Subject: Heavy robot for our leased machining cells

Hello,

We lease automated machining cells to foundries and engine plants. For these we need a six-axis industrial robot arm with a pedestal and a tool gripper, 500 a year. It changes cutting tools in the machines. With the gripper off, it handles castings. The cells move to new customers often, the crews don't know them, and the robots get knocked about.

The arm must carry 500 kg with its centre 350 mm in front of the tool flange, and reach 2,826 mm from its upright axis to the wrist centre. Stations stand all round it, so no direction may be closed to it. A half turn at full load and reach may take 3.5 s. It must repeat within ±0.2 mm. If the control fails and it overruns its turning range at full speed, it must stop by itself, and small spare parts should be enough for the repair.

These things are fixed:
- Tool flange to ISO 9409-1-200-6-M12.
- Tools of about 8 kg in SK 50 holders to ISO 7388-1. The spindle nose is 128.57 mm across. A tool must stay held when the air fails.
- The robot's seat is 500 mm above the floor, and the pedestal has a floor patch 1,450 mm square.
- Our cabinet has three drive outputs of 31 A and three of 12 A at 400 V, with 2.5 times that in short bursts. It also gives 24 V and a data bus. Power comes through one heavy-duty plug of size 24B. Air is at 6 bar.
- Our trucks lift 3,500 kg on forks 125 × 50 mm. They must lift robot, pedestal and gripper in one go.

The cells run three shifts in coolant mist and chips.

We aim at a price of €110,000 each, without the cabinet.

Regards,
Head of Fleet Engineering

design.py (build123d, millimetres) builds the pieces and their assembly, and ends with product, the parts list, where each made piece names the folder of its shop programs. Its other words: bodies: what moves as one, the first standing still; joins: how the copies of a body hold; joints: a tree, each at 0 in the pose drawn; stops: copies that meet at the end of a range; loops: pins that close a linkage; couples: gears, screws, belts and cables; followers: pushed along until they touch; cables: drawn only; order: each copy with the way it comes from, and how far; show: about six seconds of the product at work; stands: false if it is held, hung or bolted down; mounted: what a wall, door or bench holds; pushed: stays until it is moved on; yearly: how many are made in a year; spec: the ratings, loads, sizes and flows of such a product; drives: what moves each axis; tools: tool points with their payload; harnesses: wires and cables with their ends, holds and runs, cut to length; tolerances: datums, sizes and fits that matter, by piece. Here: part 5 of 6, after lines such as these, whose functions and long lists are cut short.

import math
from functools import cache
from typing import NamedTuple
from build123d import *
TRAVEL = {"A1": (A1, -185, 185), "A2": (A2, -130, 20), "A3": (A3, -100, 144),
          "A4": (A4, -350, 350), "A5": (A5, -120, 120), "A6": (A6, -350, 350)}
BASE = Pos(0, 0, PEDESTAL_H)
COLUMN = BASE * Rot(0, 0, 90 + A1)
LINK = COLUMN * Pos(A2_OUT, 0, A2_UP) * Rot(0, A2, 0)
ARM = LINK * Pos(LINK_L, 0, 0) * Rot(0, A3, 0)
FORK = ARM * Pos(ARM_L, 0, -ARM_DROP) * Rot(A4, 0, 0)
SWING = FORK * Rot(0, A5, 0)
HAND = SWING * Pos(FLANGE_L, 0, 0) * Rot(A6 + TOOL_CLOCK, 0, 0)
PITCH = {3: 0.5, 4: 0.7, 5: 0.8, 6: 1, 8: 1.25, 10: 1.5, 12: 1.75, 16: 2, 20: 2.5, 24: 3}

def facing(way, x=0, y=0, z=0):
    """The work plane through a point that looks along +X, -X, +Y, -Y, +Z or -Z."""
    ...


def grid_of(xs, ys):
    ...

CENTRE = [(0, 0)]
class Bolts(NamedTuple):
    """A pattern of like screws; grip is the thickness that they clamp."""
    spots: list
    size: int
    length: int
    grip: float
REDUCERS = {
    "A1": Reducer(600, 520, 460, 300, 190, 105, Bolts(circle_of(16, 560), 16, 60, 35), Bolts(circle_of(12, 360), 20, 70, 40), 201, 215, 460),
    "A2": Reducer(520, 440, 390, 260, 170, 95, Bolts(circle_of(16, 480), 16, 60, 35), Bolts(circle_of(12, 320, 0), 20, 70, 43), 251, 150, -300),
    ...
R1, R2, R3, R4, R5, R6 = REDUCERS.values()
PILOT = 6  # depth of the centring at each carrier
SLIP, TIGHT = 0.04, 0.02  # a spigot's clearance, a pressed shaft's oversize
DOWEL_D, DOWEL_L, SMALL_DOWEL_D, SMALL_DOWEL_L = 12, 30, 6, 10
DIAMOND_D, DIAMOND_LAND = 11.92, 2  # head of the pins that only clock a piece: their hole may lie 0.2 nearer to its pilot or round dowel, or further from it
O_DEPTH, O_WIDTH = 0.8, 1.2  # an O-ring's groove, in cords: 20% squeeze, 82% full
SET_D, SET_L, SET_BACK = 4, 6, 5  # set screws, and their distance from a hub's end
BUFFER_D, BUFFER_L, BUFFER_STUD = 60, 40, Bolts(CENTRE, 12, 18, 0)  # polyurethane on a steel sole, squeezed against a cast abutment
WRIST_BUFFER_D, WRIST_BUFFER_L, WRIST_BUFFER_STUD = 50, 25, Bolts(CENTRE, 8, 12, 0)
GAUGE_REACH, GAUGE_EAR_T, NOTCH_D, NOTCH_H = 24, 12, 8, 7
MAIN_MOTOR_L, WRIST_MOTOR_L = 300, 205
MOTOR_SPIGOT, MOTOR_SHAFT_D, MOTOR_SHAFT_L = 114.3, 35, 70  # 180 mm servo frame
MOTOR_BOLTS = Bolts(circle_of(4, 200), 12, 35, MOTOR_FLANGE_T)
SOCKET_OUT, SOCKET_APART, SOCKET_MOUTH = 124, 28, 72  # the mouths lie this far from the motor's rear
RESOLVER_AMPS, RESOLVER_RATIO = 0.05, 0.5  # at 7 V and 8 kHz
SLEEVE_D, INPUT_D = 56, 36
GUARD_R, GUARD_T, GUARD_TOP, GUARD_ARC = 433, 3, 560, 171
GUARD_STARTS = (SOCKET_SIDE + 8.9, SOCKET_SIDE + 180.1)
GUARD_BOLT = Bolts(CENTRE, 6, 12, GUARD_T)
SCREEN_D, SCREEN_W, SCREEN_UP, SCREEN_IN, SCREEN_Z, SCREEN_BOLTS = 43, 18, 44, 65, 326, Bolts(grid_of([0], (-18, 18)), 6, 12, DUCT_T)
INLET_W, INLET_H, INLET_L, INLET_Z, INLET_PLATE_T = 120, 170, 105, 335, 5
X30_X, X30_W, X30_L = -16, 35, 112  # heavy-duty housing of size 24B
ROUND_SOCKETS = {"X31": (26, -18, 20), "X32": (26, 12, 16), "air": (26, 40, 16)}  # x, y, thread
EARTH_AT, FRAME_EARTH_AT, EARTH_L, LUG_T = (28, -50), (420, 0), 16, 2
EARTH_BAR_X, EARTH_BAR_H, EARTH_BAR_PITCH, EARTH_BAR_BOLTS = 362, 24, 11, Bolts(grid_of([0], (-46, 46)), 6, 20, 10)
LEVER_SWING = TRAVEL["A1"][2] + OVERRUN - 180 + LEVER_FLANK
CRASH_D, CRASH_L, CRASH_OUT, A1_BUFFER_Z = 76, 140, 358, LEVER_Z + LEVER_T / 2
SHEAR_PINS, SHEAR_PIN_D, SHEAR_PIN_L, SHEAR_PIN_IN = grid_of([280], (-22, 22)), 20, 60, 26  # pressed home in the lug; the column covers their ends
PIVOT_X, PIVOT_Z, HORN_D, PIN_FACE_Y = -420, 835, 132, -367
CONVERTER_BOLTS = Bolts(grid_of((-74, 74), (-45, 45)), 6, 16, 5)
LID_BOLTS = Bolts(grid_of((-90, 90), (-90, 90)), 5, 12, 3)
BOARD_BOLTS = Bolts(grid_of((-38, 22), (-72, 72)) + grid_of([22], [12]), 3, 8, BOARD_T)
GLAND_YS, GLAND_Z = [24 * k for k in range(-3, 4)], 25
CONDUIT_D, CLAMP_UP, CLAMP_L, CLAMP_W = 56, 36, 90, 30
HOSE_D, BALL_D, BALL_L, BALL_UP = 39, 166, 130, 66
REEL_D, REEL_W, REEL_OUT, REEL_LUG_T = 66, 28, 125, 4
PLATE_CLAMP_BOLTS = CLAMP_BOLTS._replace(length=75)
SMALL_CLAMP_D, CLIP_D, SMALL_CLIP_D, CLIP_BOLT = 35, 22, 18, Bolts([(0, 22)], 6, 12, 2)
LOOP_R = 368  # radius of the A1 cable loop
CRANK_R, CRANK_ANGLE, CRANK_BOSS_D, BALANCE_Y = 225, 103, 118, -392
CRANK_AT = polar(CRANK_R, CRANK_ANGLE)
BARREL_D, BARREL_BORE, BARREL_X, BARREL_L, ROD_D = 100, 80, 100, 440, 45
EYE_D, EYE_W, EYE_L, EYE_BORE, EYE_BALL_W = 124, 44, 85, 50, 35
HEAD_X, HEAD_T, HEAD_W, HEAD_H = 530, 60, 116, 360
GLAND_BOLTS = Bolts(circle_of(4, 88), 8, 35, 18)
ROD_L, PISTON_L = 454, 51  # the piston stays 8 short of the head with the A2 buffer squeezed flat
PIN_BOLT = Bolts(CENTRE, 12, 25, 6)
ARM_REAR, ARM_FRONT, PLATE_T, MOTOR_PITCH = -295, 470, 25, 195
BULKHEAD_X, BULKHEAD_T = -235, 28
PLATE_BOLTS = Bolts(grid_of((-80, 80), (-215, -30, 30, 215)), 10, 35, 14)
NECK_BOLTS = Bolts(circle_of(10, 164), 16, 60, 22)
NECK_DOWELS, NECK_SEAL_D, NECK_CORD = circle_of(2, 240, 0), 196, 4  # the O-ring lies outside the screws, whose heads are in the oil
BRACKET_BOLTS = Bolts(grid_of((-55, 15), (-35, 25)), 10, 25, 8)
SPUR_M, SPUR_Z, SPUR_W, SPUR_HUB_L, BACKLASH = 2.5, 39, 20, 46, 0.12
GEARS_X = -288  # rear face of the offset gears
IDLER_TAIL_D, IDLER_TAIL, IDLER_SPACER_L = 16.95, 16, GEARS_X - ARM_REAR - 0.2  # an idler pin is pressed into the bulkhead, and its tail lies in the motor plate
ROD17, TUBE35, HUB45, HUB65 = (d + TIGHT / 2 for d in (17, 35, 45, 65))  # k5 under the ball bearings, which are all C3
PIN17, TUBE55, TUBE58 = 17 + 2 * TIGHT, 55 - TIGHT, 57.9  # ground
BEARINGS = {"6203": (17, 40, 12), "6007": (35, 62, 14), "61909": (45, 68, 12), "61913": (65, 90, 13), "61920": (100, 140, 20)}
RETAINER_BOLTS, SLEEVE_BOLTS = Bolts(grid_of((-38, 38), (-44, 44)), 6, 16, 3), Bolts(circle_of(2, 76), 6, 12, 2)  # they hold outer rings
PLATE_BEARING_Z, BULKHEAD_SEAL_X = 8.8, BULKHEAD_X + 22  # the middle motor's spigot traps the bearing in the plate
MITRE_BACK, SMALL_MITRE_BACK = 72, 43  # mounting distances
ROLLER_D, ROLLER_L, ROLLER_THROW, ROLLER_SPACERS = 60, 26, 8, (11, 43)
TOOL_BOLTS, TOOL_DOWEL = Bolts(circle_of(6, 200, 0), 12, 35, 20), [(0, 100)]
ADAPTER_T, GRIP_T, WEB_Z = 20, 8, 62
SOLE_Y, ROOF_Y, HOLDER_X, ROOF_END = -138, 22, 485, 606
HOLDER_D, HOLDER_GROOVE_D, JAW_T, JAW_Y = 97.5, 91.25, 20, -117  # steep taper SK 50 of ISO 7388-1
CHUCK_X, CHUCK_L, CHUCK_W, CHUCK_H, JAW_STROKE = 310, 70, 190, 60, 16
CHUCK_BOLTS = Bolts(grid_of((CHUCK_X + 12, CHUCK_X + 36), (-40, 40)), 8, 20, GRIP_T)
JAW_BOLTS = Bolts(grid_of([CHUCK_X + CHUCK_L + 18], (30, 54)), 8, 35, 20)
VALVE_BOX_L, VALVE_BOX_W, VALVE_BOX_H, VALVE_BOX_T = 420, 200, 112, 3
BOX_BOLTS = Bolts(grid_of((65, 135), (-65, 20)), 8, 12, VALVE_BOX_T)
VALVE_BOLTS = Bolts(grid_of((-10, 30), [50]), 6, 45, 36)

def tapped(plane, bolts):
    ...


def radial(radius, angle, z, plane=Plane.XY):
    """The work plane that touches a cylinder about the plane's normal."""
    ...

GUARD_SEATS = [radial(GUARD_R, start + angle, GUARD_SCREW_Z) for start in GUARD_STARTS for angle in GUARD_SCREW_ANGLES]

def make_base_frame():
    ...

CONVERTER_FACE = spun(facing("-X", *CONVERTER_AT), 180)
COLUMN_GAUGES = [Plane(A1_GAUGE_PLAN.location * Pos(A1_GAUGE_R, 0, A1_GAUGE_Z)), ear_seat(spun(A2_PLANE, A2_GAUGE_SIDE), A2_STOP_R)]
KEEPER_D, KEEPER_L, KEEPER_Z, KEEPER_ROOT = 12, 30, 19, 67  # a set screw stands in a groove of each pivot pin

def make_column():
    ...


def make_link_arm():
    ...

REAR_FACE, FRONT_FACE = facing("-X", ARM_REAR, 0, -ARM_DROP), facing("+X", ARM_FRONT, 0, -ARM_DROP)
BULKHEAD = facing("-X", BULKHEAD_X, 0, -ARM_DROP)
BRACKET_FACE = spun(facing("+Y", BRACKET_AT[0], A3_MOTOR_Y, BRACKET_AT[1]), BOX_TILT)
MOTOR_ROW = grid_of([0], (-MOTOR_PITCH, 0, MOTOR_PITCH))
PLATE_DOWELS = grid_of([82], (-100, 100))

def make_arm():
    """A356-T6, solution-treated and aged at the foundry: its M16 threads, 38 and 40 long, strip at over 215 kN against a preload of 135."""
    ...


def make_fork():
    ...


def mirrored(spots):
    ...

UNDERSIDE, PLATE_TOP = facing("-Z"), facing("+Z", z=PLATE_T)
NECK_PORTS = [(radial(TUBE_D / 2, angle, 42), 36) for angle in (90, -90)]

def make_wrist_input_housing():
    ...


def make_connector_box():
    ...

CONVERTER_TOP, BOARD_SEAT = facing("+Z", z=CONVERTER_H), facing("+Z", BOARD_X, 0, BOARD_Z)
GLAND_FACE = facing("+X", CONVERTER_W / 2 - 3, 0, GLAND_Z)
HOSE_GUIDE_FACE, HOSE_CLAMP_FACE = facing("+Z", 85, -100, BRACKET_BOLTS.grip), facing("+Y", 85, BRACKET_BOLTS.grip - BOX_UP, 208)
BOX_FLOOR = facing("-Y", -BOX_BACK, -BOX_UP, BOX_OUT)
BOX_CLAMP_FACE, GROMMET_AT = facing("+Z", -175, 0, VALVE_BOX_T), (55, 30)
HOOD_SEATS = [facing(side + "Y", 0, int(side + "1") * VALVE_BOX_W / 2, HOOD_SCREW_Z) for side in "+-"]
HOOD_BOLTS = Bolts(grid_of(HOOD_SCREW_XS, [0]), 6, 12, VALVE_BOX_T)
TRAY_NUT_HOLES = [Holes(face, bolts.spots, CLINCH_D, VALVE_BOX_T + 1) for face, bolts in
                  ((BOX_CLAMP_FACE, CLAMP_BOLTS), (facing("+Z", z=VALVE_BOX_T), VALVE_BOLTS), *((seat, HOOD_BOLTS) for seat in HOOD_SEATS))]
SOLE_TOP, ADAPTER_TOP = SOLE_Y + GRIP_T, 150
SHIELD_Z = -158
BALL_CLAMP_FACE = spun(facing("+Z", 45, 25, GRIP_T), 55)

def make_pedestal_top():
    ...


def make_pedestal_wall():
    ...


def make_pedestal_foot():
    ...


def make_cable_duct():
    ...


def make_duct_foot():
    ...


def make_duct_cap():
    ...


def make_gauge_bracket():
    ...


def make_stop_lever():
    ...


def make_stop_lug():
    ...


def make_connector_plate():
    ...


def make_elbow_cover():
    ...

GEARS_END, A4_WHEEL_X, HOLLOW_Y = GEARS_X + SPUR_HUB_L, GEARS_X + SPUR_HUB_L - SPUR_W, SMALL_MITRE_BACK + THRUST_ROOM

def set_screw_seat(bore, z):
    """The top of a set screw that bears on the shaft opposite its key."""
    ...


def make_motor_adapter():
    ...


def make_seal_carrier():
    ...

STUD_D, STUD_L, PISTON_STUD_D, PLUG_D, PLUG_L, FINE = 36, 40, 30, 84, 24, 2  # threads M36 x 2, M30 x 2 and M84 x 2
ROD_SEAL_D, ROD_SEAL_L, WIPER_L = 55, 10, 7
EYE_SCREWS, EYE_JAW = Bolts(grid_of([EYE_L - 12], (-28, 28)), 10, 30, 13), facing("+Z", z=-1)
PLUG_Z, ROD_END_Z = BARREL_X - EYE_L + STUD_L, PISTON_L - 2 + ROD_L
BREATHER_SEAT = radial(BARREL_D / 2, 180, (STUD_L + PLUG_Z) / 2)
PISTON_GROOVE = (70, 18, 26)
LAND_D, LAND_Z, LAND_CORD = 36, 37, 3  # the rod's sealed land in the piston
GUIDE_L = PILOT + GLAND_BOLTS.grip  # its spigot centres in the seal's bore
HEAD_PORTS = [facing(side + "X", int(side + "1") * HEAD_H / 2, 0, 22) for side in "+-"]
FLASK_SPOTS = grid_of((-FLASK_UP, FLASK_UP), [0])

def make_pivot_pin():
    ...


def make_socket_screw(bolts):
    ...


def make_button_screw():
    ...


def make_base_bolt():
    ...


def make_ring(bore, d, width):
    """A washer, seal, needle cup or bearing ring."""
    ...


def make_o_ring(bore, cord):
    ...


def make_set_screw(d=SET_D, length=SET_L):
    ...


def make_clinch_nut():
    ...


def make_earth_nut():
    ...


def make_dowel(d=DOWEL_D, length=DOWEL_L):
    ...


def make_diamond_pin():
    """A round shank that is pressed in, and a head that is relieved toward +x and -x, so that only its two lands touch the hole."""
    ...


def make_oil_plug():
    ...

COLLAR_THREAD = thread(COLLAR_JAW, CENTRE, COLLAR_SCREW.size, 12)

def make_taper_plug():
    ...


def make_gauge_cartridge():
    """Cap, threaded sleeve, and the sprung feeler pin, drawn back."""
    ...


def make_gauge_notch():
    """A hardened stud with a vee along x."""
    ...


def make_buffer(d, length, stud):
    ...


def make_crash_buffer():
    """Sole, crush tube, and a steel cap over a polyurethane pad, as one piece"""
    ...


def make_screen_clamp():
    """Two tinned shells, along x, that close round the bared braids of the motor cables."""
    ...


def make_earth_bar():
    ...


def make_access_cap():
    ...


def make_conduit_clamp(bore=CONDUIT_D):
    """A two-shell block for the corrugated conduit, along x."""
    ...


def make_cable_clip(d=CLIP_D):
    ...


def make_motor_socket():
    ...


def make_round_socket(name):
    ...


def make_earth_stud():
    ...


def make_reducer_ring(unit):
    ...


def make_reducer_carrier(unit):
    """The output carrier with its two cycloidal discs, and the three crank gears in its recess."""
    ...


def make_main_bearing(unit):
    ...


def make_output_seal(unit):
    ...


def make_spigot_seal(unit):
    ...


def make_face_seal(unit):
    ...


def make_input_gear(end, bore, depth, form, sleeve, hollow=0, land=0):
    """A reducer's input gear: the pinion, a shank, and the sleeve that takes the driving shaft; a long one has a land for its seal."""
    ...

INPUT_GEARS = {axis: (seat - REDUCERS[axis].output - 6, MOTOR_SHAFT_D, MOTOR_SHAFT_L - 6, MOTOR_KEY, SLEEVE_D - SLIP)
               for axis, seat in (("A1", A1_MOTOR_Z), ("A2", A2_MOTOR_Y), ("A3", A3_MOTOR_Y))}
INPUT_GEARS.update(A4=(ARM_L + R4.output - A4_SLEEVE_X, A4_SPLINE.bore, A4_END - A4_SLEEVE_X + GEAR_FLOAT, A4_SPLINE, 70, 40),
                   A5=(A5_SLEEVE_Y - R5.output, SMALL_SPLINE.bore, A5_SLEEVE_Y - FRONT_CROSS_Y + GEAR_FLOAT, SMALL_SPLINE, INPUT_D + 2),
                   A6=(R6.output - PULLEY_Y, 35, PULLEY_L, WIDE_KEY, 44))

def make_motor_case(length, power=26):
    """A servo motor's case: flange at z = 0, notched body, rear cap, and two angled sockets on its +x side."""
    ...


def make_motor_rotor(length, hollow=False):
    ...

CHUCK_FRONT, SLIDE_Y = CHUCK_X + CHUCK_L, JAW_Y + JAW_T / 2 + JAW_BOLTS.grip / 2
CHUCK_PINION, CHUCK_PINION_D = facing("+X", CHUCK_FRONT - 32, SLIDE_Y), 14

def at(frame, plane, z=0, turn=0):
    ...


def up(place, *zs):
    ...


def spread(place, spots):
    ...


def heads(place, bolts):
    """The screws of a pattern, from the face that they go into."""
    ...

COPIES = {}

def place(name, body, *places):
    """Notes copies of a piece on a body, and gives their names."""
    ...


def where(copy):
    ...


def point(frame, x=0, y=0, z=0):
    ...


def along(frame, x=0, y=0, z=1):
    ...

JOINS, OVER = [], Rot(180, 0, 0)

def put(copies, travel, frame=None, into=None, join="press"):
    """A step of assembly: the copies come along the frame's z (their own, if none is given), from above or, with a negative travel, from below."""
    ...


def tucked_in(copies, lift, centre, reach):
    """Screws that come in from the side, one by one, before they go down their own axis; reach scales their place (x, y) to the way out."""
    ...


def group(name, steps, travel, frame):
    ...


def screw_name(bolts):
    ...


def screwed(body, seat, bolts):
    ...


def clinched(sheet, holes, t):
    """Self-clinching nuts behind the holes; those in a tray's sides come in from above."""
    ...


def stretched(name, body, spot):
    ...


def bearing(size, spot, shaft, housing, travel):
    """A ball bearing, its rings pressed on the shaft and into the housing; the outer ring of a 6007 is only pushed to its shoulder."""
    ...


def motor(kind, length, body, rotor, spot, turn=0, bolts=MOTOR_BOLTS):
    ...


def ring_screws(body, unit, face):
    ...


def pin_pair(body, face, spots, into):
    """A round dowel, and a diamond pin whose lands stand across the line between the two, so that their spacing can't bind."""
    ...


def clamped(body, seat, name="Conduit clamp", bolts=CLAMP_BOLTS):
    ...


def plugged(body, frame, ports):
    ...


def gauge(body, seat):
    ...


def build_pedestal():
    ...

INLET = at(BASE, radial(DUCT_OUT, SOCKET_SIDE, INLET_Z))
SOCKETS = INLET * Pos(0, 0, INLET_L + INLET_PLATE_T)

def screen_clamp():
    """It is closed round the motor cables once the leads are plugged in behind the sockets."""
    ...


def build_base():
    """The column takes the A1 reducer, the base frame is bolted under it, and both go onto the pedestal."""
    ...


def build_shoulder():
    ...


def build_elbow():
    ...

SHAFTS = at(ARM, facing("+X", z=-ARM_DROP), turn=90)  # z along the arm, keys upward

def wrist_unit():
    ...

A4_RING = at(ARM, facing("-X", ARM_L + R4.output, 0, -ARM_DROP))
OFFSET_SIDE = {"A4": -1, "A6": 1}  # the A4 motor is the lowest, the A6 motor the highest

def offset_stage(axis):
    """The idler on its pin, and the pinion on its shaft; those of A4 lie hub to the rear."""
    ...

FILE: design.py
def build_wrist():
    front, rear = at(ARM, FRONT_FACE), at(ARM, REAR_FACE)
    neck, carrier = place("Wrist input housing", "arm", front), place("Seal carrier", "arm", *up(front, -7.8))
    steps = [*pin_pair("arm", front, NECK_DOWELS, ["Arm-1"]),
             *group("neck", [{"put": carrier}, *(stretched("Neck O-ring", "arm", spot) for spot in up(front, 4, -4)), put(place("Shaft seal", "arm", front), 30, into=carrier), put(neck, 30),
                             put(place("Neck face seal", "arm", *up(front, (O_DEPTH - 0.5) * NECK_CORD)), -20)], 50, front),
             screwed("arm", front, NECK_BOLTS), *plugged("arm", front, NECK_PORTS), put(place("Shaft seal", "arm", *up(SHAFTS, BULKHEAD_SEAL_X)), -100, into=["Arm-1"])]
    a4_wheel, a6_wheel = place("A4 wheel", "A4 shaft", *up(SHAFTS, A4_WHEEL_X)), place("A6 wheel", "A6 shaft", SHAFTS * Pos(0, 0, GEARS_X + SPUR_W) * OVER)
    plate, bulkhead = place("Motor plate", "arm", rear), at(ARM, BULKHEAD)
    steps += [*group("A4 wheel", [{"put": a4_wheel}, put(place("Bearing retainer", "arm", bulkhead), -30), bearing("61913", *up(SHAFTS, BULKHEAD_X), a4_wheel, ["Arm-1"], 30)], 100, rear),
              {**screwed("arm", bulkhead, RETAINER_BOLTS), "travel": 80}, *offset_stage("A4"), *offset_stage("A6"),
              *pin_pair("arm", rear, PLATE_DOWELS, ["Arm-1"]),
              *group("motor plate", [{"put": plate}, bearing("61909", *up(rear, PLATE_BEARING_Z), a6_wheel, plate, 30), put(a6_wheel, -40)], 80, rear), screwed("arm", rear, PLATE_BOLTS),
              *group("wrist", wrist_unit(), 1050, SHAFTS), *tucked_in(ring_screws("arm", R4, A4_RING)["put"], R4.ring_bolts.length + 2, A4_RING, (2.5, 0))]
    corner = max(MOTOR_BOLTS.spots, key=lambda spot: spot[0] - spot[1])  # the top motor's upper left screw also holds the hose's reel
    for rotor, (x, y) in zip(("A4 rotor", "A5 shaft", "A6 rotor"), MOTOR_ROW[::-1]):
        seat = rear * Pos(x, y, PLATE_T)
        steps += motor("Wrist", WRIST_MOTOR_L, "arm", rotor, seat, -90, MOTOR_BOLTS._replace(spots=[spot for spot in MOTOR_BOLTS.spots if (rotor, spot) != ("A6 rotor", corner)]))
    return [*steps, put(place("Hose reel", "arm", seat * Pos(*corner, MOTOR_BOLTS.grip)), 30),
            screwed("arm", seat, Bolts([corner], MOTOR_BOLTS.size, MOTOR_BOLTS.length + 5, MOTOR_BOLTS.grip + REEL_LUG_T))]


PIVOT = COLUMN * Pos(PIVOT_X, BALANCE_Y, PIVOT_Z)
CRANK = (PIVOT.inverse() * LINK * Pos(CRANK_AT[0], BALANCE_Y, CRANK_AT[1])).position
CYLINDER = PIVOT * Rot(0, -math.degrees(math.atan2(CRANK.Z, CRANK.X)), 0)
STROKE_AXIS = at(CYLINDER, facing("+X"), turn=90)


def build_counterbalance():
    eyes = at(CYLINDER, facing("-Y")), at(CYLINDER, facing("-Y", CRANK.length), turn=180)
    head, piston = up(STROKE_AXIS, HEAD_X, CRANK.length - EYE_L - ROD_L - PISTON_L)
    block = place("Cylinder head", "cylinder", head)
    rod = [{"put": place("Piston rod", "rod", *up(piston, 2))}, stretched("Rod O-ring", "rod", *up(piston, LAND_Z + 8)), put(place("Piston", "rod", piston), -60),
           stretched("Piston seal", "rod", *up(piston, PISTON_GROOVE[1]))]
    guide = place("Rod guide", "cylinder", *up(head, HEAD_T - PILOT))
    steps = [{"put": block}, put(place("Barrel", "cylinder", *up(STROKE_AXIS, BARREL_X)), -30, into=block, join="weld"), *group("piston rod", rod, -620, STROKE_AXIS),
             put(place("Rod seal", "cylinder", *up(head, HEAD_T - PILOT - ROD_SEAL_L)), 170), put(guide, 160),
             put(place("Rod wiper", "cylinder", *up(where(*guide), GUIDE_L - WIPER_L)), 150, into=guide), screwed("cylinder", *up(head, HEAD_T), GLAND_BOLTS),
             put(place("Cylinder base", "cylinder", *up(STROKE_AXIS, EYE_L - STUD_L)), -50), put(place("Breather", "cylinder", at(where("Cylinder base-1"), BREATHER_SEAT)), 15),
             *(put(place("Rod end", body, eye) + place("Rod end ball", pinned, eye), travel, STROKE_AXIS)
               for eye, body, pinned, travel in zip(eyes, ("cylinder", "rod"), ("column", "link"), (-50, 50))),
             *(screwed(body, at(eye, EYE_JAW), EYE_SCREWS) for eye, body in zip(eyes, ("cylinder", "rod"))),
             put(place("Accumulator", "cylinder", *spread(head * OVER, FLASK_SPOTS)), 30), put(place("Pressure gauge", "cylinder", at(head, HEAD_PORTS[1])), 30),
             put(place("Charging valve", "cylinder", at(head, HEAD_PORTS[0])), 30)]
    steps = group("counterbalance", steps, 200, eyes[0])
    for eye, body in zip(eyes, ("column", "link")):
        steps += [put(place("Pin cap", body, *up(eye, EYE_BALL_W / 2)), 20), screwed(body, *up(eye, EYE_BALL_W / 2), PIN_BOLT)]
    return steps


CONVERTER, BRACKET = at(COLUMN, CONVERTER_FACE), at(ARM, BRACKET_FACE)
VALVE_BOX = at(BRACKET, BOX_FLOOR)


def build_boxes():
    """Converter box and valve box, still open."""
    tray = place("Valve tray", "arm", VALVE_BOX)
    return [put(place("Converter box", "column", CONVERTER), 100), screwed("column", CONVERTER, CONVERTER_BOLTS),
            put(place("Cable gland", "column", *spread(at(CONVERTER, GLAND_FACE), grid_of(GLAND_YS, [0]))), 20),
            put(place("Converter board", "column", at(CONVERTER, BOARD_SEAT)), 80), screwed("column", at(CONVERTER, BOARD_SEAT), BOARD_BOLTS),
            put(place("Box bracket", "arm", BRACKET), 30), screwed("arm", BRACKET, BRACKET_BOLTS), *clamped("arm", at(BRACKET, HOSE_GUIDE_FACE), "Hose guide", PLATE_CLAMP_BOLTS),
            *clamped("arm", at(BRACKET, HOSE_CLAMP_FACE), "Hose clamp", PLATE_CLAMP_BOLTS),
            *group("valve tray", [{"put": tray}, *(clinched(tray, holes, VALVE_BOX_T) for holes in TRAY_NUT_HOLES)], 30, VALVE_BOX),
            screwed("arm", VALVE_BOX, BOX_BOLTS), *clamped("arm", at(VALVE_BOX, BOX_CLAMP_FACE), bolts=PLATE_CLAMP_BOLTS),
            put(place("Valve", "arm", *up(VALVE_BOX, VALVE_BOX_T)), 130), screwed("arm", *up(VALVE_BOX, VALVE_BOX_T), VALVE_BOLTS),
            put(place("Grommet", "arm", at(VALVE_BOX, facing("+X", VALVE_BOX_L / 2, *GROMMET_AT))), 20)]

def build_gripper():
    face, shelf = at(HAND, facing("+X")), at(HAND, facing("+Y", y=ADAPTER_TOP))
    sole, adapter = place("Gripper sole", "hand", at(HAND, facing("+Y", y=SOLE_Y))), place("Gripper adapter", "hand", face)
    webs, roof = place("Gripper web", "hand", *up(HAND, WEB_Z, -WEB_Z - GRIP_T)), place("Gripper roof", "hand", at(HAND, facing("+Y", y=ROOF_Y)))
    JOINS.extend([web, other, "weld"] for web in webs for other in adapter + roof)
    sides = (("far jaw", Location()), ("near jaw", OVER))
    steps = [{"put": sole}, put(adapter, 30, shelf, sole, "weld"), put(webs, 300, shelf, sole, "weld"), put(roof, 30),
             put(place("Hose shield", "hand", *up(HAND, SHIELD_Z)), 30, shelf, sole, "weld"), put(place("Hose shelf", "hand", shelf), 30, into=adapter, join="weld"),
             *clamped("hand", at(shelf, BALL_CLAMP_FACE), "Ball clamp", PLATE_CLAMP_BOLTS)]
    unit = [{"put": place("Gripper body", "hand", HAND) + place("Gripper pinion", "grip pinion", at(HAND, CHUCK_PINION))
             + [place("Gripper slide", body, HAND * Pos(0, SLIDE_Y) * side)[0] for body, side in sides]}]
    for (body, side), spots in zip(sides, (mirrored(JAW_BOLTS.spots), JAW_BOLTS.spots)):
        unit += [put(place("Jaw", body, at(HAND * Pos(0, JAW_Y) * side, facing("-Y"), -JAW_T / 2)), 120, HAND * side),
                 screwed(body, at(HAND, facing("+Y", y=JAW_Y + JAW_T / 2)), JAW_BOLTS._replace(spots=spots))]
    unit.insert(-2, put(place("Tool holder", "hand", at(HAND, facing("+Y", HOLDER_X, JAW_Y))), -200, HAND))
    return [put(place("Pilot ring", "hand", *up(face, -8)), 30), *group("gripper frame", steps, 150, face), {**screwed("hand", face, TOOL_BOLTS), "travel": 650},
            *group("gripper", unit, 320, face), screwed("hand", at(HAND, facing("-Y", y=SOLE_TOP)), CHUCK_BOLTS)]


def close_covers():
    """Lids and guard go on after the harness."""
    steps = [put(place("Converter lid", "column", at(CONVERTER, CONVERTER_TOP)), 30), screwed("column", at(CONVERTER, CONVERTER_TOP), LID_BOLTS),
             put(place("Valve hood", "arm", VALVE_BOX * Pos(0, 0, VALVE_BOX_H + VALVE_BOX_T + 1) * OVER), -130),
             *(put(place("Button screw", "arm", *heads(at(VALVE_BOX, seat), HOOD_BOLTS)), 20) for seat in HOOD_SEATS),
             *(put(place("Guard shell", "base", BASE * Rot(0, 0, start)), 500, radial(0, start + GUARD_ARC / 2, 0).location) for start in GUARD_STARTS)]
    return [*steps, *(put(place("Button screw", "base", *heads(at(BASE, seat), GUARD_BOLT)), 20) for seat in GUARD_SEATS), gauge("column", at(COLUMN, COLUMN_GAUGES[0]))]


ORDER = [*build_pedestal(), *build_base(), *build_shoulder(), *build_elbow(), *build_wrist(), *build_counterbalance(), *build_boxes(), *screen_clamp(), *build_gripper(), *close_covers()]


def copies(name, piece):
    return [spot * piece for body, spot in COPIES[name]]


def screws(size, length):
    bolts = Bolts(CENTRE, size, length, 0)
    return copies(screw_name(bolts), make_socket_screw(bolts))


# ---------------------------------------------------------------- parts list
ORANGE, BLACK_PAINT, BLUE, DARK = "#e8621c paint", "black paint", "#1f4a86 paint", "#2b2c2e paint"
IRON, CAST_ALLOY, MILD, SHAFT_STEEL, GEAR_STEEL = "ductile iron", "aluminium A356", "mild steel S235", "alloy steel 42CrMo4", "case-hardening steel 16MnCr5"
MADE = [  # material, finish, pieces
    (IRON, ORANGE, "Base frame, Column, Link arm, Wrist input housing, Fork, Swing housing"),
    (CAST_ALLOY, ORANGE, "Arm, Motor plate, Belt cover, Connector box"),
    (CAST_ALLOY, BLACK_PAINT, "Converter box"),
    (MILD, BLUE, "Pedestal wall, Pedestal top"),
    ("structural steel S355", BLUE, "Pedestal foot"),
    ("wear steel 450 HB", "blackened steel", "Stop lever"),
    (SHAFT_STEEL, "blackened steel", "Stop lug"),
    (MILD, ORANGE, "Gauge bracket"),
    (MILD, "zinc steel", "Connector plate, Bearing retainer"),
    (MILD, BLACK_PAINT, "Guard shell, Cable duct, Duct foot, Duct cap, Converter lid, Elbow cover, Box bracket, Valve tray, Valve hood"),
    (MILD, DARK, "Gripper adapter, Gripper sole, Gripper web, Gripper roof, Hose shield, Hose shelf"),
    ("structural steel S355", BLACK_PAINT, "Barrel, Cylinder head"),
    (SHAFT_STEEL, BLACK_PAINT, "Cylinder base"),
    ("steel C45", "blackened steel", "Jaw, Tool flange, Pilot ring, Pin cap"),
    ("steel C45", ORANGE, "Hub cover, Motor adapter"),
    ("steel C45", "steel", "Cartridge, Bearing sleeve, Seal carrier"),
    (SHAFT_STEEL, "steel", "A4 shaft, A5 shaft, A6 shaft, Pinion shaft, Idler pin, Hollow shaft, Front cross shaft, Pivot pin"),
    ("hardened shaft steel", "steel", "Rear cross shaft"),
    (SHAFT_STEEL, "chrome", "Piston rod"),
    (GEAR_STEEL, "steel", "Pinion, Idler, A4 wheel, A6 wheel"),
    ("aluminium 7075-T6", "anodised aluminium", "A5 pulley, A6 pulley"),
    ("phosphor bronze", "bronze", "Rod guide, Piston"),
    ("FR4", "green", "Converter board")]
PIECES = {name: {"folder": name.lower().replace(" ", "_"), "material": material, "finish": finish} for material, finish, names in MADE for name in names.split(", ")}


def bought(name, title, finish, grams, material="steel", **more):
    PIECES[name] = {"bought": title, "finish": finish, "material": material, "grams": round(grams), **more}


def screw_thread(d, pitch, z0, z1, male=True, frame=Location()):
    return {"male": male, "d": d, "pitch": pitch, "from": point(frame, z=z0), "to": point(frame, z=z1)}


def threads_of(holes):
    return [screw_thread(holes.thread, PITCH[holes.thread], 0, -holes.thread_depth, False, spot) for spot in spread(holes.plane.location, holes.spots)]


for name, title in {"Button screw": "ISO7380 M6x12", "Base bolt": "ISO4017 M24x65", "Dowel": f"ISO2338 {DOWEL_D}x{DOWEL_L}",
                    "Set screw": f"ISO4026 M{SET_D}x{SET_L}", "Clinch nut": "CLINCH M6", "Earth nut": "ISO4032 M8", "Rod O-ring": "ORING 31x3", "Neck O-ring": "ORING 120x3",
                    "Adapter O-ring": "ORING 243x4", "Neck face seal": f"ORING {NECK_SEAL_D - NECK_CORD}x{NECK_CORD}", "Small dowel": f"ISO2338 {SMALL_DOWEL_D}x{SMALL_DOWEL_L}",
                    "Keeper screw": f"ISO4026 M{KEEPER_D}x{KEEPER_L}",
                    **{name: name.replace("Screw", "ISO4762") for name in COPIES if name.startswith("Screw")}}.items():
    PIECES[name] = {"bought": title}
PIECES["Base bolt"]["finish"] = "blackened steel"
for axis, unit in REDUCERS.items():
    title = f"cycloidal reducer {unit.flange} mm, ratio {unit.ratio}"
    for part, finish, share in (("reducer ring", ORANGE, 0.3), ("reducer carrier", "steel", 0.63), ("input gear", "steel", 0.018), ("main bearing", "steel", 0.025)):
        bought(f"{axis} {part}", title, finish, 1000 * share * unit.kg)
    for part, grams in (("output seal", 2 * unit.kg), ("spigot seal", unit.kg / 6), ("face seal", unit.kg / 9)):
        bought(f"{axis} {part}", title, "black rubber", grams, "rubber FKM")
    if unit is not R4:
        PIECES[f"{axis} reducer carrier"]["threads"] = threads_of(tapped(UNDERSIDE, unit.carrier_bolts))
MOTOR_NM, REDUCER_YIELD, STAGE_YIELD = {"Main": 56, "Wrist": 22}, 0.8, 0.97
for kind, kw, kg in (("Main", 9, 32), ("Wrist", 5, 20)):
    title = f"AC servo motor 400 V {kw} kW at 3000 rpm, {MOTOR_NM[kind]} Nm at standstill, with 24 V holding brake, resolver (ratio {RESOLVER_RATIO}) and oil-tight flange"
    for part, finish, share in (("case", BLACK_PAINT, 0.25), ("rotor", "steel", 0.27), ("stator", "copper", 0.38), ("brake", "steel", 0.09), ("resolver", "steel", 0.01)):
        bought(f"{kind} motor {part}", title, finish, 1000 * share * kg)
    bought(f"{kind} motor seal", title, "black rubber", 10, "rubber FKM")
for size, grams in zip(BEARINGS, (65, 160, 130, 210, 830)):
    for ring in ("inner", "outer"):
        bought(f"Bearing {size} {ring}", f"deep-groove ball bearing {size}-2RS C3", "steel", grams / 2)
for name, title, grams in (("Input seal", "DIN 3760 56x80x8", 35), ("Shaft seal", "DIN 3760 58x80x8", 33), ("Cartridge seal", "DIN 3760 42x56x7", 14)):
    bought(name, f"shaft seal {title}", "black rubber", grams, "rubber FKM")  # they run at 7 to 9 m/s, on hardened and ground tracks
for name, title, grams in (("Rod seal", "rod seal 45x55x10", 9), ("Rod wiper", "steel-cased wiper seal 45x55x7", 14), ("Swing seal", "shaft seal DIN 3760 100x120x12", 75),
                           ("Cup seal", "shaft seal G17x23x4", 2), ("Large cup seal", "shaft seal G35x42x4", 3),
                           ("Piston seal", "piston seal 80x70x8", 11), ("Grommet", "cable grommet 18x26x3", 5)):
    bought(name, title, "black rubber", grams, "rubber NBR")
for name, title, grams in (("Needle bearing", "needle bearing HK1712", 12), ("Large needle bearing", "needle bearing HK3516", 36),
                           ("Thrust bearing", "needle thrust bearing AXK1730 between two AS1730 races", 12),
                           ("End washer", "washer ISO 7094 6.6x22x2", 5), ("Small key", "parallel key DIN 6885 5x5x18", 3), ("Long key", "parallel key DIN 6885 5x5x40", 8),
                           ("Wide key", "low parallel key DIN 6885-3 10x6x18", 7),
                           ("Large mitre gear", "case-hardened mitre gear, module 3, 30 teeth", 500), ("Small mitre gear", "case-hardened mitre gear, module 3, 22 teeth", 350)):
    bought(name, title, "steel", grams)
PIECES["Large mitre gear"]["threads"] = [screw_thread(SET_D, PITCH[SET_D], 0, -SET_L, False, set_screw_seat(TUBE35, MITRE_BACK - SET_BACK).location)]
bought("Tension roller", "eccentric belt tension roller, toothed HTD 24-8M-20", "zinc steel", 240)
for name, length in zip(("Roller spacer", "Long roller spacer"), ROLLER_SPACERS):
    bought(name, f"spacer 8.4x24x{length}", "zinc steel", 3.1 * length)
bought("Idler spacer", f"spacer 17x22x{IDLER_SPACER_L:g}", "steel", 8)
bought("Belt", "toothed belt HTD 800-8M-20", "black rubber", 90, "rubber CR")
for name, d, length, stud, finish, grams in (("Buffer", BUFFER_D, BUFFER_L, BUFFER_STUD, "white plastic", 210), ("Wrist buffer", WRIST_BUFFER_D, WRIST_BUFFER_L, WRIST_BUFFER_STUD, "black plastic", 90)):
    bought(name, f"polyurethane stop buffer {d}x{length} with M{stud.size} stud", finish, grams, "TPU", threads=[screw_thread(stud.size, PITCH[stud.size], 0, -stud.length)])
bought("Crash buffer", f"crash buffer {CRASH_D}x{CRASH_L} with polyurethane pad, crush tube for 150 kN over 90 mm and M{BUFFER_STUD.size} stud", "zinc steel", 1400,
       threads=PIECES["Buffer"]["threads"])
bought("Diamond pin", f"hardened diamond locating pin {DOWEL_D} p6 x {DOWEL_L}, head {DIAMOND_D}", "steel", 20)
bought("Shear pin", f"hardened dowel pin ISO 8734 {SHEAR_PIN_D} m6 x {SHEAR_PIN_L}", "steel", 146)
bought("Screen clamp", f"tinned EMC screen clamp {SCREEN_D} with mesh lining", "nickel", 150, "aluminium 6061-T6", threads=threads_of(tapped(UNDERSIDE, SCREEN_BOLTS)))
bought("Cable gland", "EMC cable gland M16x1.5 with contact spring for the screen", "nickel", 28, "brass C360", threads=[screw_thread(16, 1.5, 0, -8)])
bought("Taper plug", "magnetic taper plug DIN 906 M16x1.5", "zinc steel", 13, threads=[screw_thread(16, 1.5, 0, -10)])
bought("Shaft collar", "slit clamping collar 17x29x8", "blackened steel", 26, threads=threads_of(COLLAR_THREAD))
bought("Gauge notch", "hardened mastering notch, 8 mm shank", "blackened steel", 13)
bought("Earth bar", "earth terminal bar, 6 x 2.5 to 16 mm2", "brass", 220, "brass C360")
bought("Oil plug", "magnetic screw plug DIN 908 M16x1.5 with seal", "zinc steel", 24, threads=[screw_thread(16, 1.5, 0, -12)])
bought("Gauge cartridge", "mastering gauge cartridge M8x1 with cap", "zinc steel", 30, threads=[screw_thread(8, 1, 0, -GAUGE_EAR_T)])
bought("Access cap", "steel-cored rubber end cap 80x10", "black rubber", 40, "rubber NBR")
bought("Conduit clamp", "conduit clamp 42 with trumpet", "black plastic", 130, "PA6")
bought("Hose clamp", "conduit clamp 29 with trumpet", "black plastic", 140, "PA6")
bought("Hose guide", "sliding guide for conduit 29, with trumpets", "black plastic", 120, "PA6")
bought("Hose reel", "spring reel 40 N with fixing lug, 1 m of cord and a running eye for conduit 29", "black plastic", 320, "PA6")
bought("Small clamp", f"cable clamp {SMALL_CLAMP_D} with trumpet", "black plastic", 150, "PA6")
for name, d in (("Cable clip", CLIP_D), ("Small clip", SMALL_CLIP_D)):
    bought(name, f"lined cable clip DIN 3016 {d}x16", "zinc steel", 16)
bought("Ball clamp", "swivel clamp for conduit 29 in a ball housing", "black plastic", 600, "PA6")
bought("Rod end", "hydraulic rod end with PTFE-lined spherical bearing 50 and clamped thread M36x2", BLACK_PAINT, 3300,
       threads=[screw_thread(STUD_D, FINE, EYE_L, EYE_L - STUD_L - 2, False, facing("+X").location), *threads_of(tapped(EYE_JAW, EYE_SCREWS))])
bought("Breather", "sintered bronze breather filter M8x1", "brass", 8, "brass C360", threads=[screw_thread(8, 1, 0, -6)])
bought("Rod end ball", PIECES["Rod end"]["bought"], "steel", 380)
bought("Accumulator", "hydraulic diaphragm vessel 2 l 350 bar, nitrogen at 156 bar", BLACK_PAINT, 8500, threads=[screw_thread(22, 1.5, 0, -13)])
bought("Pressure gauge", "pressure gauge 40 mm 400 bar", "stainless steel", 110, threads=[screw_thread(16, 1.5, 0, -12)])
bought("Charging valve", "oil filling coupling M16x1.5 with check valve and 330 bar relief", "zinc steel", 110, threads=[screw_thread(16, 1.5, 0, -12)])
bought("Motor socket", "heavy-duty bulkhead socket 24B, 690 V, earthed frame, six modules of 3 x 40 A and 4 x 10 A", "aluminium", 420, "aluminium A380")
for name, title, key in (("Data socket", "M12 bulkhead socket, 4 pins, A-coded", "X31"), ("Valve socket", "M12 bulkhead socket, 4 pins, B-coded", "X32"), ("Air coupling", "bulkhead air coupling 10 bar", "air")):
    bought(name, title, "nickel", 45, "brass C360", threads=[screw_thread(ROUND_SOCKETS[key][2], 1.5, 0, -10)])
bought("Earth stud", "earth stud M8", "brass", 18, "brass C360", threads=[screw_thread(8, 1.25, 0, -EARTH_L), screw_thread(8, 1.25, 6, 18)])
bought("Valve", "5/2 double-solenoid air valve 24 V 2 W 10 bar", "aluminium", 380, "aluminium 6061-T6")
bought("Gripper body", "parallel gripper, air cylinder with rack and pinion, 2 x 16 mm, 1200 N, holds on loss of air", DARK, 2600, "aluminium 6061-T6",
       threads=threads_of(tapped(facing("-Y", y=SOLE_TOP), CHUCK_BOLTS)))
bought("Gripper slide", PIECES["Gripper body"]["bought"], "blackened steel", 480)
bought("Gripper pinion", PIECES["Gripper body"]["bought"], "steel", 30)
bought("Tool holder", "boring head on a steep taper SK 50", "blackened steel", 8200, prop=True)
for name, planned in (("Barrel", [screw_thread(PLUG_D, FINE, 0, PLUG_L, False)]), ("Piston", [screw_thread(PISTON_STUD_D, FINE, 0, LAND_Z + 1, False)]),
                      ("Cylinder base", [screw_thread(STUD_D, FINE, 0, STUD_L), screw_thread(PLUG_D, FINE, PLUG_Z, PLUG_Z + PLUG_L)]),
                      ("Piston rod", [screw_thread(PISTON_STUD_D, FINE, 0, LAND_Z), screw_thread(STUD_D, FINE, ROD_END_Z, ROD_END_Z + STUD_L)])):
    PIECES[name]["threads"] = planned

# ---------------------------------------------------------------- joints and drives
BODIES = {}
for name, listed in COPIES.items():
    for k, (body, spot) in enumerate(listed, 1):
        BODIES.setdefault(body, []).append(f"{name}-{k}")


def joint(on, moves, frame, axis=(0, 0, 1), name=None, kind="hinge", **more):
    return {"name": name or moves, "type": kind, "on": on, "moves": moves, "at": point(frame), "axis": along(frame, *axis), **more}


def couple(follows, drive, follower, driver, **more):
    return {"follows": follows, "drive": drive, "between": [follower, driver], **more}


CHAIN = [("base", BASE, None), ("column", COLUMN, (0, 0, 1)), ("link", LINK, (0, 1, 0)), ("arm", ARM, (0, 1, 0)),
         ("fork", FORK, (1, 0, 0)), ("swing", SWING, (0, 1, 0)), ("hand", HAND, (1, 0, 0))]
# The ranges are the controller's. Buffers lie beyond those of A1, A2, A3 and A5.
JOINTS = [joint(on, moves, frame, axis, name, range=[low - now, high - now])
          for (on, _, _), (moves, frame, axis), (name, (now, low, high)) in zip(CHAIN, CHAIN[1:], TRAVEL.items())]
JOINTS += [joint(on, moves, where(copy)) for on, moves, copy in (
    ("column", "A1 rotor", "Main motor rotor-1"), ("column", "A2 rotor", "Main motor rotor-2"), ("arm", "A3 rotor", "Main motor rotor-3"),
    ("arm", "A4 shaft", "A4 shaft-1"), ("arm", "A4 idler", "Idler pin-1"), ("arm", "A4 rotor", "Pinion shaft-1"),
    ("swing", "A5 input", "Front cross shaft-1"), ("fork", "A5 cross", "Rear cross shaft-1"), ("fork", "A5 shaft", "A5 shaft-1"),
    ("swing", "A6 input", "Hollow shaft-1"), ("swing", "A6 pivot", "Hollow shaft-2"), ("fork", "A6 cross", "Hollow shaft-3"),
    ("fork", "A6 shaft", "A6 shaft-1"), ("arm", "A6 idler", "Idler pin-2"), ("arm", "A6 rotor", "Pinion shaft-2"))]
JOINTS += [joint("column", "cylinder", CYLINDER, (0, 1, 0), range=[-25, 2]), joint("cylinder", "rod", STROKE_AXIS, kind="slide", range=[-58, 300]),  # as A2 moves them, buffers included
           joint("hand", "far jaw", HAND * Pos(CHUCK_FRONT, SLIDE_Y), name="grip", kind="slide", range=[0, JAW_STROKE]),
           joint("hand", "grip pinion", where("Gripper pinion-1")), joint("hand", "near jaw", HAND * Pos(CHUCK_FRONT, SLIDE_Y), (0, 0, -1), kind="slide", range=[0, JAW_STROKE])]
JOINTS.append(joint("base", "trailing stop", where("Stop lever-1"), range=[-LEVER_SWING, LEVER_SWING]))
CARRIER_TURNS = ("A2", "A4", "A6")  # on the other axes the ring turns and the carrier stands
COUPLES = [couple(shaft, axis, f"{axis} input gear-1", f"{axis} reducer carrier-1", unit=True, ratio=unit.ratio if axis in CARRIER_TURNS else -unit.ratio)
           for (axis, unit), shaft in zip(REDUCERS.items(), ("A1 rotor", "A2 rotor", "A3 rotor", "A4 shaft", "A5 input", "A6 input"))]
for k, axis in enumerate(OFFSET_SIDE, 1):
    COUPLES += [couple(f"{axis} idler", f"{axis} shaft", f"Idler-{k}", f"{axis} wheel-1", ratio=-1), couple(f"{axis} rotor", f"{axis} idler", f"Pinion-{k}", f"Idler-{k}", ratio=-1)]
COUPLES += [couple("A5 cross", "A5 input", "A5 pulley-2", "A5 pulley-1", belt="Belt-2"), couple("A5 shaft", "A5 cross", "Small mitre gear-1", "Small mitre gear-2", ratio=1),
            couple("A6 pivot", "A6 input", "Large mitre gear-3", "Large mitre gear-2", ratio=-1), couple("A6 cross", "A6 pivot", "A6 pulley-2", "A6 pulley-1", belt="Belt-1"),
            couple("A6 shaft", "A6 cross", "Large mitre gear-1", "Large mitre gear-4", ratio=1),
            couple("grip pinion", "grip", "Gripper pinion-1", "Gripper slide-1", ratio=math.degrees(2 / CHUCK_PINION_D), unit=True),
            couple("near jaw", "grip pinion", "Gripper slide-2", "Gripper pinion-1", ratio=math.radians(CHUCK_PINION_D / 2), unit=True)]
# Rated: the motor's torque through the reducer and the stages before it. Peak: the controller's limit. The counterbalance relieves A2.
DRIVES = [{"joint": axis, "by": [f"{kind} motor stator-{k}", f"{kind} motor rotor-{k}"], "peak": peak, "speed": speed, "brake": True, **more,
           "rated": 100 * math.floor(MOTOR_NM[kind] * REDUCERS[axis].ratio * REDUCER_YIELD * STAGE_YIELD ** stages / 100)}
          for axis, kind, k, stages, peak, speed, more in (
              ("A1", "Main", 1, 0, 22000, 90, {}), ("A2", "Main", 2, 0, 25000, 72, {}), ("A3", "Main", 3, 0, 22000, 75, {}),
              ("A4", "Wrist", 1, 2, 8000, 90, {}), ("A5", "Wrist", 2, 2, 8000, 83, {"with": "A4"}),
              ("A6", "Wrist", 3, 5, 4000, 130, {"with": "A4"}))]  # the A6 motor turns with A5 as well
DRIVES.append({"joint": "grip", "by": ["Gripper body-1", "Gripper slide-1"], "rated": 1200, "peak": 1400, "speed": 60})

# ---------------------------------------------------------------- harnesses
# The controller's cabinet holds the fuses, the drives, the brake outputs and the stop circuit. It feeds the sockets on the base:
#   X30  six drive outputs, 3 x 400 V, 31 A (A1 to A3) and 12 A (A4 to A6); six brake outputs, 24 V 1.5 A: one screened cable to each motor
#   X31  24 V 0.4 A and the data bus: to J7 of the converter board, whose J1 to J6 read each motor's resolver and temperature sensor
#   X32  24 V 0.1 A for each coil of the gripper's valve; beside it air at 6 bar, and the earth stud
# The motors' earth cores bypass X30: they end in the earth bar on the base frame, which the earth lead joins to the stud.
# Every screen is bonded all round at both ends: in the metal shell of its plug, and in the screen clamp (motor cables) or an EMC gland of the converter box
# (resolver and data cables). The seats of clamp, glands, duct and boxes are left bare of paint.
DATA_PINS = ["+24V", "GND", "BUS_A", "BUS_B"]
CORE_COLOURS = ["white", "brown", "green", "yellow", "grey", "pink", "blue", "red"]
MOTORS = [(f"{kind} motor case-{k}", length) for kind, length in (("Main", MAIN_MOTOR_L), ("Wrist", WRIST_MOTOR_L)) for k in (1, 2, 3)]
CONDUIT, HOSE_CONDUIT, THIN_CONDUIT, HOSE = "conduit 42", "conduit 29", "conduit 26", {"kind": "PU air hose", "d": 8}


def resolver_pins(axis):
    """Four twisted pairs; two resolvers share an exciter."""
    return [*(f"{pair}_{leg}" for pair in (f"EXC{(axis + 1) // 2}", f"SIN{axis}", f"COS{axis}") for leg in "PN"), f"TEMP{axis}", "GND"]


def plug(copy, by, spot, out=(0, 0, -1), **more):
    return {"on": copy, "by": by, "at": point(where(copy), *spot), "out": along(where(copy), *out), **more}


def held(copy, z=CLAMP_UP, way=(1, 0, 0)):
    return {"by": copy, "at": point(where(copy), z=z), "along": along(where(copy), *way)}


def breakout(frame, spot, way):
    return {"at": point(frame, *spot), "along": along(frame, *way)}


def lead(start, length, frame, spots, end, cover=None):
    return {"via": [start, length, *(point(frame, *spot) for spot in spots), end], **({"cover": cover} if cover else {})}


def cable(kind, start, end, nets, colours, amps, first=1):
    return {"kind": kind, "from": start, "to": end, "cores": [[net, str(first + k), str(k + 1), colour, load] for k, (net, colour, load) in enumerate(zip(nets, colours, amps))]}


ENDS = {"X30": plug("Motor socket-1", "heavy-duty", (X30_X, 0, -INLET_PLATE_T - 6), row=along(SOCKETS, 0, 1, 0)),  # the cores are crimped into its modules
        "jackets": {"by": "strip", **breakout(where("Screen clamp-1"), (SCREEN_W / 2 + 3, 0, SCREEN_UP), (1, 0, 0))},  # the screens end here, folded back under their clamp
        "earth": plug("Earth bar-1", "ferrule", (0, 0, EARTH_BAR_H), (0, 0, 1), row=along(where("Earth bar-1"), 0, 1, 0), pitch=EARTH_BAR_PITCH),
        "X31": plug("Data socket-1", "M12 4", (0, 0, -10), keyed="A-coded"), "X32": plug("Valve socket-1", "M12 4", (0, 0, -10), keyed="B-coded"),
        "air": plug("Air coupling-1", "fitting", (0, 0, -10)),
        "coils": plug("Valve-1", "M8 4", (-40, 62, 20), (-1, 0, 0)), "port P": plug("Valve-1", "fitting", (-40, 36, 20), (-1, 0, 0)),
        **{f"J{k}": {"board": "Converter board-1", "ref": f"J{k}", "fitted_in_place": True, "keyed": "each lead reaches only the socket behind its gland"} for k in range(1, 8)}}
CABLES = [cable("4x0.34 screened twisted-pair robot cable", "X31", "J7", DATA_PINS, CORE_COLOURS, [0.4, 0.4, 0.05, 0.05]),
          cable("3x0.34 robot cable", "X32", "coils", ["OPEN", "SHUT", "VALVE_0V"], CORE_COLOURS, [0.1] * 3), {**HOSE, "from": "air", "to": "port P"}]
CORES = []
for k, (case, length) in enumerate(MOTORS, 1):
    size, d, amps, power = (10, 17.5, 31, "M40 6") if k <= 3 else (2.5, 10.5, 12, "M23 6")
    for name, side, by in ((f"M{k}", 1, power), (f"R{k}", -1, "M23 12")):
        ENDS[name] = plug(case, by, (SOCKET_OUT, side * SOCKET_APART, length - SOCKET_MOUTH), keyed="labelled, and cut to reach its own motor")
    nets = [f"U{k}", f"V{k}", f"W{k}", "PE", f"BRAKE{k}", f"BRAKE{k}_0V"]
    contacts = [*(f"X30.{7 * k - n}" for n in (6, 5, 4)), f"earth.{k}", *(f"X30.{7 * k - n}" for n in (3, 2))]  # a module has three contacts of 40 A, then four of 10 A
    areas, colours, loads = [size] * 4 + [0.75] * 2, ["black", "brown", "grey", "green-yellow", "white", "blue"], [amps, amps, amps, 0, 1.5, 1.5]
    CORES += [[net, contact, f"jackets.{6 * k - 5 + n}", f"{area} mm2 {colour} flex 600 V", load]
              for n, (net, contact, area, colour, load) in enumerate(zip(nets, contacts, areas, colours, loads))]
    CABLES += [cable(f"4x{size}+2x0.75 screened robot cable", "jackets", f"M{k}", nets, [f"{colour} {area} mm2" for colour, area in zip(colours, areas)], loads, 6 * k - 5) | {"d": d},
               cable("8x0.25 screened twisted-pair robot cable", f"J{k}", f"R{k}", resolver_pins(k), CORE_COLOURS, [RESOLVER_AMPS] * 8)]

HOLDS = {**{name: held(f"Conduit clamp-{k}") for k, name in enumerate(("deck", "disc", "flank", "shoulder", "link foot", "link head", "arm front"), 1)},
         "screens": held("Screen clamp-1", SCREEN_UP) | {"after": "Screen clamp-1"}, "arm rear": held("Small clamp-1"), "valve box": held("Conduit clamp-8"),
         "upper clip": held("Cable clip-1", CLIP_D / 2 + CLIP_BOLT.grip), "lower clip": held("Small clip-1", SMALL_CLIP_D / 2 + CLIP_BOLT.grip),
         **{f"gland {k}": held(f"Cable gland-{k}", 12, (0, 0, 1)) for k in range(1, 8)},
         "inlet": breakout(INLET, (-30, -17, -130), (-0.45, -0.2, -0.87)), "ramp": breakout(COLUMN, (-335, -128, 588), (0.35, -0.6, 0.72)),
         "hood": breakout(COLUMN, (-238, -112, 785), (0.55, 0.35, 0.75)), "barrel": breakout(COLUMN, (190, -62, 1010), (0.92, 0.2, 0.3)),
         "converter": breakout(COLUMN, (-420, -375, 660), (-0.75, 0.65, 0)), "crest": breakout(ARM, (-215, 150, 215), (-0.1, 0.3, -0.95))}
RUNS = [*(lead(name, length, INLET, [], "inlet") for name, length in (("screens", 68), ("X31", 210), ("X32", 215), ("air", 260))),
        lead("jackets", 12, INLET, [], "screens"), lead("X30", 100, INLET, [], "jackets"), lead("earth", 255, INLET, [(0, -110, -100), (-12, -58, -20)], "jackets", "ties"),
        lead("inlet", 445, BASE, [(*polar(318, -55), 270), (*polar(330, -80), 185)], "deck", "spiral"),
        lead("deck", 1800, BASE, [(*polar(LOOP_R - inward, angle), z) for inward, angle, z in (
            (20, -130, 160), (45, -162, 160), (70, -196, 170), (80, -222, 250), (80, -230, 350), (80, -222, 450), (30, -196, 515), (10, -162, 525), (10, -130, 525),
            (10, -100, 525))], "disc", "sleeve"),
        lead("disc", 219, COLUMN, [], "ramp", "spiral"), lead("ramp", 391, COLUMN, [(-250, -245, 675), (-160, -264, 745)], "flank", CONDUIT),
        lead("ramp", 240, COLUMN, [], "hood", "sleeve"),
        lead("ramp", 373, COLUMN, [(-310, -235, 660), (-315, -345, 668)], "converter", THIN_CONDUIT),
        *(run for k in range(1, 8) for run in (lead("converter", 160 + 5 * abs(k - 4), COLUMN, [], f"gland {k}"), lead(f"gland {k}", 94, COLUMN, [], f"J{k}"))),
        lead("hood", 520, COLUMN, [(-110, -125, 880), (60, -122, 955)], "barrel", "sleeve"),
        lead("hood", 209, COLUMN, [], "M1"), lead("hood", 260, COLUMN, [], "R1"), lead("barrel", 250, COLUMN, [], "M2"), lead("barrel", 255, COLUMN, [], "R2"),
        lead("flank", 326, COLUMN, [], "shoulder", CONDUIT),
        lead("shoulder", 1220, COLUMN, [(400, -500, 690), (510, -680, 860), (470, -690, 1090)], "link foot", CONDUIT),
        lead("link foot", 455, LINK, [], "link head", CONDUIT),
        lead("link head", 1330, ARM, [(140, -660, -60), (230, -600, 170), (430, -400, 255), (440, -170, 228)], "arm front", CONDUIT),
        lead("arm front", 400, ARM, [(110, -12, 265)], "arm rear", "sleeve"), lead("arm rear", 201, ARM, [], "crest", "sleeve"),
        lead("arm front", 800, ARM, [(100, 50, 235), (-35, 105, 245), (-80, 200, 262), (-10, 288, 295)], "valve box", CONDUIT),
        lead("valve box", 135, ARM, [], "coils"), lead("valve box", 150, ARM, [], "port P"),
        lead("crest", 153, ARM, [], "upper clip", "sleeve"), lead("upper clip", 200, ARM, [], "lower clip", "sleeve"),
        *(lead(start, length, ARM, [], f"{kind}{k}") for k, start, *lengths in ((3, "crest", 295, 345), (4, "lower clip", 265, 230), (5, "upper clip", 265, 230), (6, "crest", 220, 195))
          for kind, length in zip("MR", lengths))]

# The gripper's hose slides in its guide and draws on a loop behind the valve box. The cord of a spring reel pulls the loop's bight back,
# and the ball's swivel lets the twist out. With this gripper on the flange the controller's tool limits are set: A4 and A6 within 190 degrees each way,
# and A6 square to the fork when A5 is beyond 100.
REEL_MOUTH, REEL_EYE = point(where("Hose reel-1"), REEL_OUT + REEL_D / 2, 0, REEL_W / 2), point(ARM, -300, 320, 135)
REEL_CORD = {"d": 3, "finish": "black rubber", "through": [["arm", spot, along(Location(), *(Vector(REEL_EYE) - Vector(REEL_MOUTH)))] for spot in (REEL_MOUTH, REEL_EYE)]}
GRIPPER_AIR = {
    "name": "Gripper air", "after": f"{screw_name(CHUCK_BOLTS)}-{len(COPIES[screw_name(CHUCK_BOLTS)])}",
    "ends": {**{f"port {name}": plug("Valve-1", "fitting", (60, y, 20), (1, 0, 0)) for name, y in (("A", 42), ("B", 62))},
             **{name: plug("Gripper body-1", "fitting", (CHUCK_X, -90, z), (-1, 0, 0)) for name, z in (("open", -15), ("shut", 15))}},
    "holds": {"grommet": held("Grommet-1", -1.5, (0, 0, 1)), "bracket": held("Hose clamp-1"), "ball": held("Ball clamp-1", BALL_UP), "tee": breakout(HAND, (200, -70, 0), (0.9, -0.4, 0))},
    "runs": [*(lead(name, 155, ARM, [], "grommet") for name in ("port A", "port B")),
             lead("grommet", 380, ARM, [(600, 345, 150), (645, 335, 85), (590, 340, 35)], "bracket", "sleeve"),
             lead("bracket", 3030, ARM, [(250, 380, 145), (0, 410, 200), (-170, 300, 200), (-50, 194, 180), (250, 194, 97), (473, 194, 35),
                                         (600, 200, -10), (700, 300, -150), (820, 490, -80), (1030, 550, 90)], "ball", HOSE_CONDUIT),
             lead("ball", 610, HAND, [(-20, 222, 85), (10, 195, 140), (90, 170, 110), (140, 120, 35), (135, 10, 0)], "tee", "sleeve"),
             *(lead("tee", 120, HAND, [], name) for name in ("open", "shut"))],
    "cables": [{**HOSE, "from": "port A", "to": "open"}, {**HOSE, "from": "port B", "to": "shut"}]}
EARTH_LEAD = {"name": "Earth", "after": "Earth stud-2", "wires": [["PE", "plate.1", "frame.1", "10 mm2 green-yellow flex"]],
              "ends": {"plate": plug("Earth stud-1", "ring M8", (0, 0, -INLET_PLATE_T), (-1, 0, 0), row=along(SOCKETS, z=-1)),
                       "frame": plug("Earth stud-2", "ring M8", (0, 0, 6), (1, 0, 0), row=along(BASE))},
              "runs": [lead("plate", 285, INLET, [(10, -56, 60), (10, -62, -12)], "frame")]}
HARNESSES = [EARTH_LEAD, {"name": "Robot", "after": "Grommet-1", "ends": ENDS, "holds": HOLDS, "runs": RUNS, "wires": CORES, "cables": CABLES}, GRIPPER_AIR]


if __name__ == "__main__":
    assembly = Compound(children=[
        *copies("Pedestal foot", make_pedestal_foot()),  # Pedestal foot
        *copies("Pedestal wall", make_pedestal_wall()),  # Pedestal wall
        *copies("Pedestal top", make_pedestal_top()),  # Pedestal top
        *copies("Dowel", make_dowel()),  # Dowel
        *copies("Base frame", make_base_frame()),  # Base frame
        *copies("Diamond pin", make_diamond_pin()),  # Diamond pin
        *copies("Column", make_column()),  # Column
        *copies("Conduit clamp", make_conduit_clamp()),  # Conduit clamp
        *copies("Cable duct", make_cable_duct()),  # Cable duct
        *copies("Duct foot", make_duct_foot()),  # Duct foot
        *copies("Duct cap", make_duct_cap()),  # Duct cap
        *copies("Small dowel", make_dowel(SMALL_DOWEL_D, SMALL_DOWEL_L)),  # Small dowel
        *copies("Screen clamp", make_screen_clamp()),  # Screen clamp
        *copies("Clinch nut", make_clinch_nut()),  # Clinch nut
        *copies("Connector box", make_connector_box()),  # Connector box
        *copies("Connector plate", make_connector_plate()),  # Connector plate
        *copies("Motor socket", make_motor_socket()),  # Motor socket
        *copies("Data socket", make_round_socket("X31")),  # Data socket
        *copies("Valve socket", make_round_socket("X32")),  # Valve socket
        *copies("Air coupling", make_round_socket("air")),  # Air coupling
        *copies("Earth stud", make_earth_stud()),  # Earth stud
        *copies("Gauge bracket", make_gauge_bracket()),  # Gauge bracket
        *copies("Earth nut", make_earth_nut()),  # Earth nut
        *copies("Motor adapter", make_motor_adapter()),  # Motor adapter
        *copies("Adapter O-ring", make_o_ring(243, 4)),  # Adapter O-ring
        *copies("Input seal", make_ring(SLEEVE_D - 0.6, 80.2, 8)),  # Input seal
        *copies("Oil plug", make_oil_plug()),  # Oil plug
        *copies("Pivot pin", make_pivot_pin()),  # Pivot pin
        *copies("Keeper screw", make_set_screw(KEEPER_D, KEEPER_L)),  # Keeper screw
        *copies("Buffer", make_buffer(BUFFER_D, BUFFER_L, BUFFER_STUD)),  # Buffer

        *copies("Stop lever", make_stop_lever()),  # Stop lever
        *copies("Stop lug", make_stop_lug()),  # Stop lug
        *copies("Shear pin", make_dowel(SHEAR_PIN_D + TIGHT, SHEAR_PIN_L)),  # Shear pin
        *copies("Crash buffer", make_crash_buffer()),  # Crash buffer
        *copies("Earth bar", make_earth_bar()),  # Earth bar
        *copies("Taper plug", make_taper_plug()),  # Taper plug
        *copies("Gauge notch", make_gauge_notch()),  # Gauge notch
        *copies("Gauge cartridge", make_gauge_cartridge()),  # Gauge cartridge
        *copies("A1 reducer ring", make_reducer_ring(R1)),  # A1 reducer ring
        *copies("A1 reducer carrier", make_reducer_carrier(R1)),  # A1 reducer carrier
        *copies("A1 input gear", make_input_gear(*INPUT_GEARS["A1"])),  # A1 input gear
        *copies("A1 main bearing", make_main_bearing(R1)),  # A1 main bearing
        *copies("A1 output seal", make_output_seal(R1)),  # A1 output seal
        *copies("A1 spigot seal", make_spigot_seal(R1)),  # A1 spigot seal
        *copies("A1 face seal", make_face_seal(R1)),  # A1 face seal
        *copies("Base bolt", make_base_bolt()),  # Base bolt
        *copies("Main motor case", make_motor_case(MAIN_MOTOR_L, power=40)),  # Main motor case
        *copies("Main motor rotor", make_motor_rotor(MAIN_MOTOR_L)),  # Main motor rotor
        *copies("Main motor stator", make_ring(96, 156, MAIN_MOTOR_L - 104)),  # Main motor stator
        *copies("Main motor brake", make_ring(41, 130, 32)),  # Main motor brake
        *copies("Main motor resolver", make_ring(26, 60, 18)),  # Main motor resolver
        *copies("Main motor seal", make_ring(MOTOR_SHAFT_D - 0.6, 47, 7)),  # Main motor seal
        *copies("Link arm", make_link_arm()),  # Link arm
        *copies("A2 reducer ring", make_reducer_ring(R2)),  # A2 reducer ring
        *copies("A2 reducer carrier", make_reducer_carrier(R2)),  # A2 reducer carrier
        *copies("A2 input gear", make_input_gear(*INPUT_GEARS["A2"])),  # A2 input gear
        *copies("A2 main bearing", make_main_bearing(R2)),  # A2 main bearing
        *copies("A2 output seal", make_output_seal(R2)),  # A2 output seal
        *copies("A2 spigot seal", make_spigot_seal(R2)),  # A2 spigot seal
        *copies("A2 face seal", make_face_seal(R2)),  # A2 face seal
        *copies("Arm", make_arm()),  # Arm
        *copies("A3 reducer ring", make_reducer_ring(R3)),  # A3 reducer ring
        *copies("A3 reducer carrier", make_reducer_carrier(R3)),  # A3 reducer carrier
        *copies("A3 input gear", make_input_gear(*INPUT_GEARS["A3"], land=R3.length + 9)),  # A3 input gear
        *copies("A3 main bearing", make_main_bearing(R3)),  # A3 main bearing
        *copies("A3 output seal", make_output_seal(R3)),  # A3 output seal
        *copies("A3 spigot seal", make_spigot_seal(R3)),  # A3 spigot seal
        *copies("A3 face seal", make_face_seal(R3)),  # A3 face seal
        *copies("Access cap", make_access_cap()),  # Access cap
        *copies("Cable clip", make_cable_clip()),  # Cable clip
        *copies("Small clip", make_cable_clip(SMALL_CLIP_D)),  # Small clip
        *copies("Small clamp", make_conduit_clamp(SMALL_CLAMP_D)),  # Small clamp
        *copies("Elbow cover", make_elbow_cover()),  # Elbow cover
        *copies("Button screw", make_button_screw()),  # Button screw
        *copies("Wrist input housing", make_wrist_input_housing()),  # Wrist input housing
        *copies("Seal carrier", make_seal_carrier()),  # Seal carrier
        *copies("Neck O-ring", make_o_ring(120, 3)),  # Neck O-ring
        *copies("Neck face seal", make_o_ring(NECK_SEAL_D - NECK_CORD, NECK_CORD)),  # Neck face seal
        *copies("Shaft seal", make_ring(TUBE58 - 0.6, 80.2, 8)),  # Shaft seal
        *copies("Fork", make_fork()),  # Fork
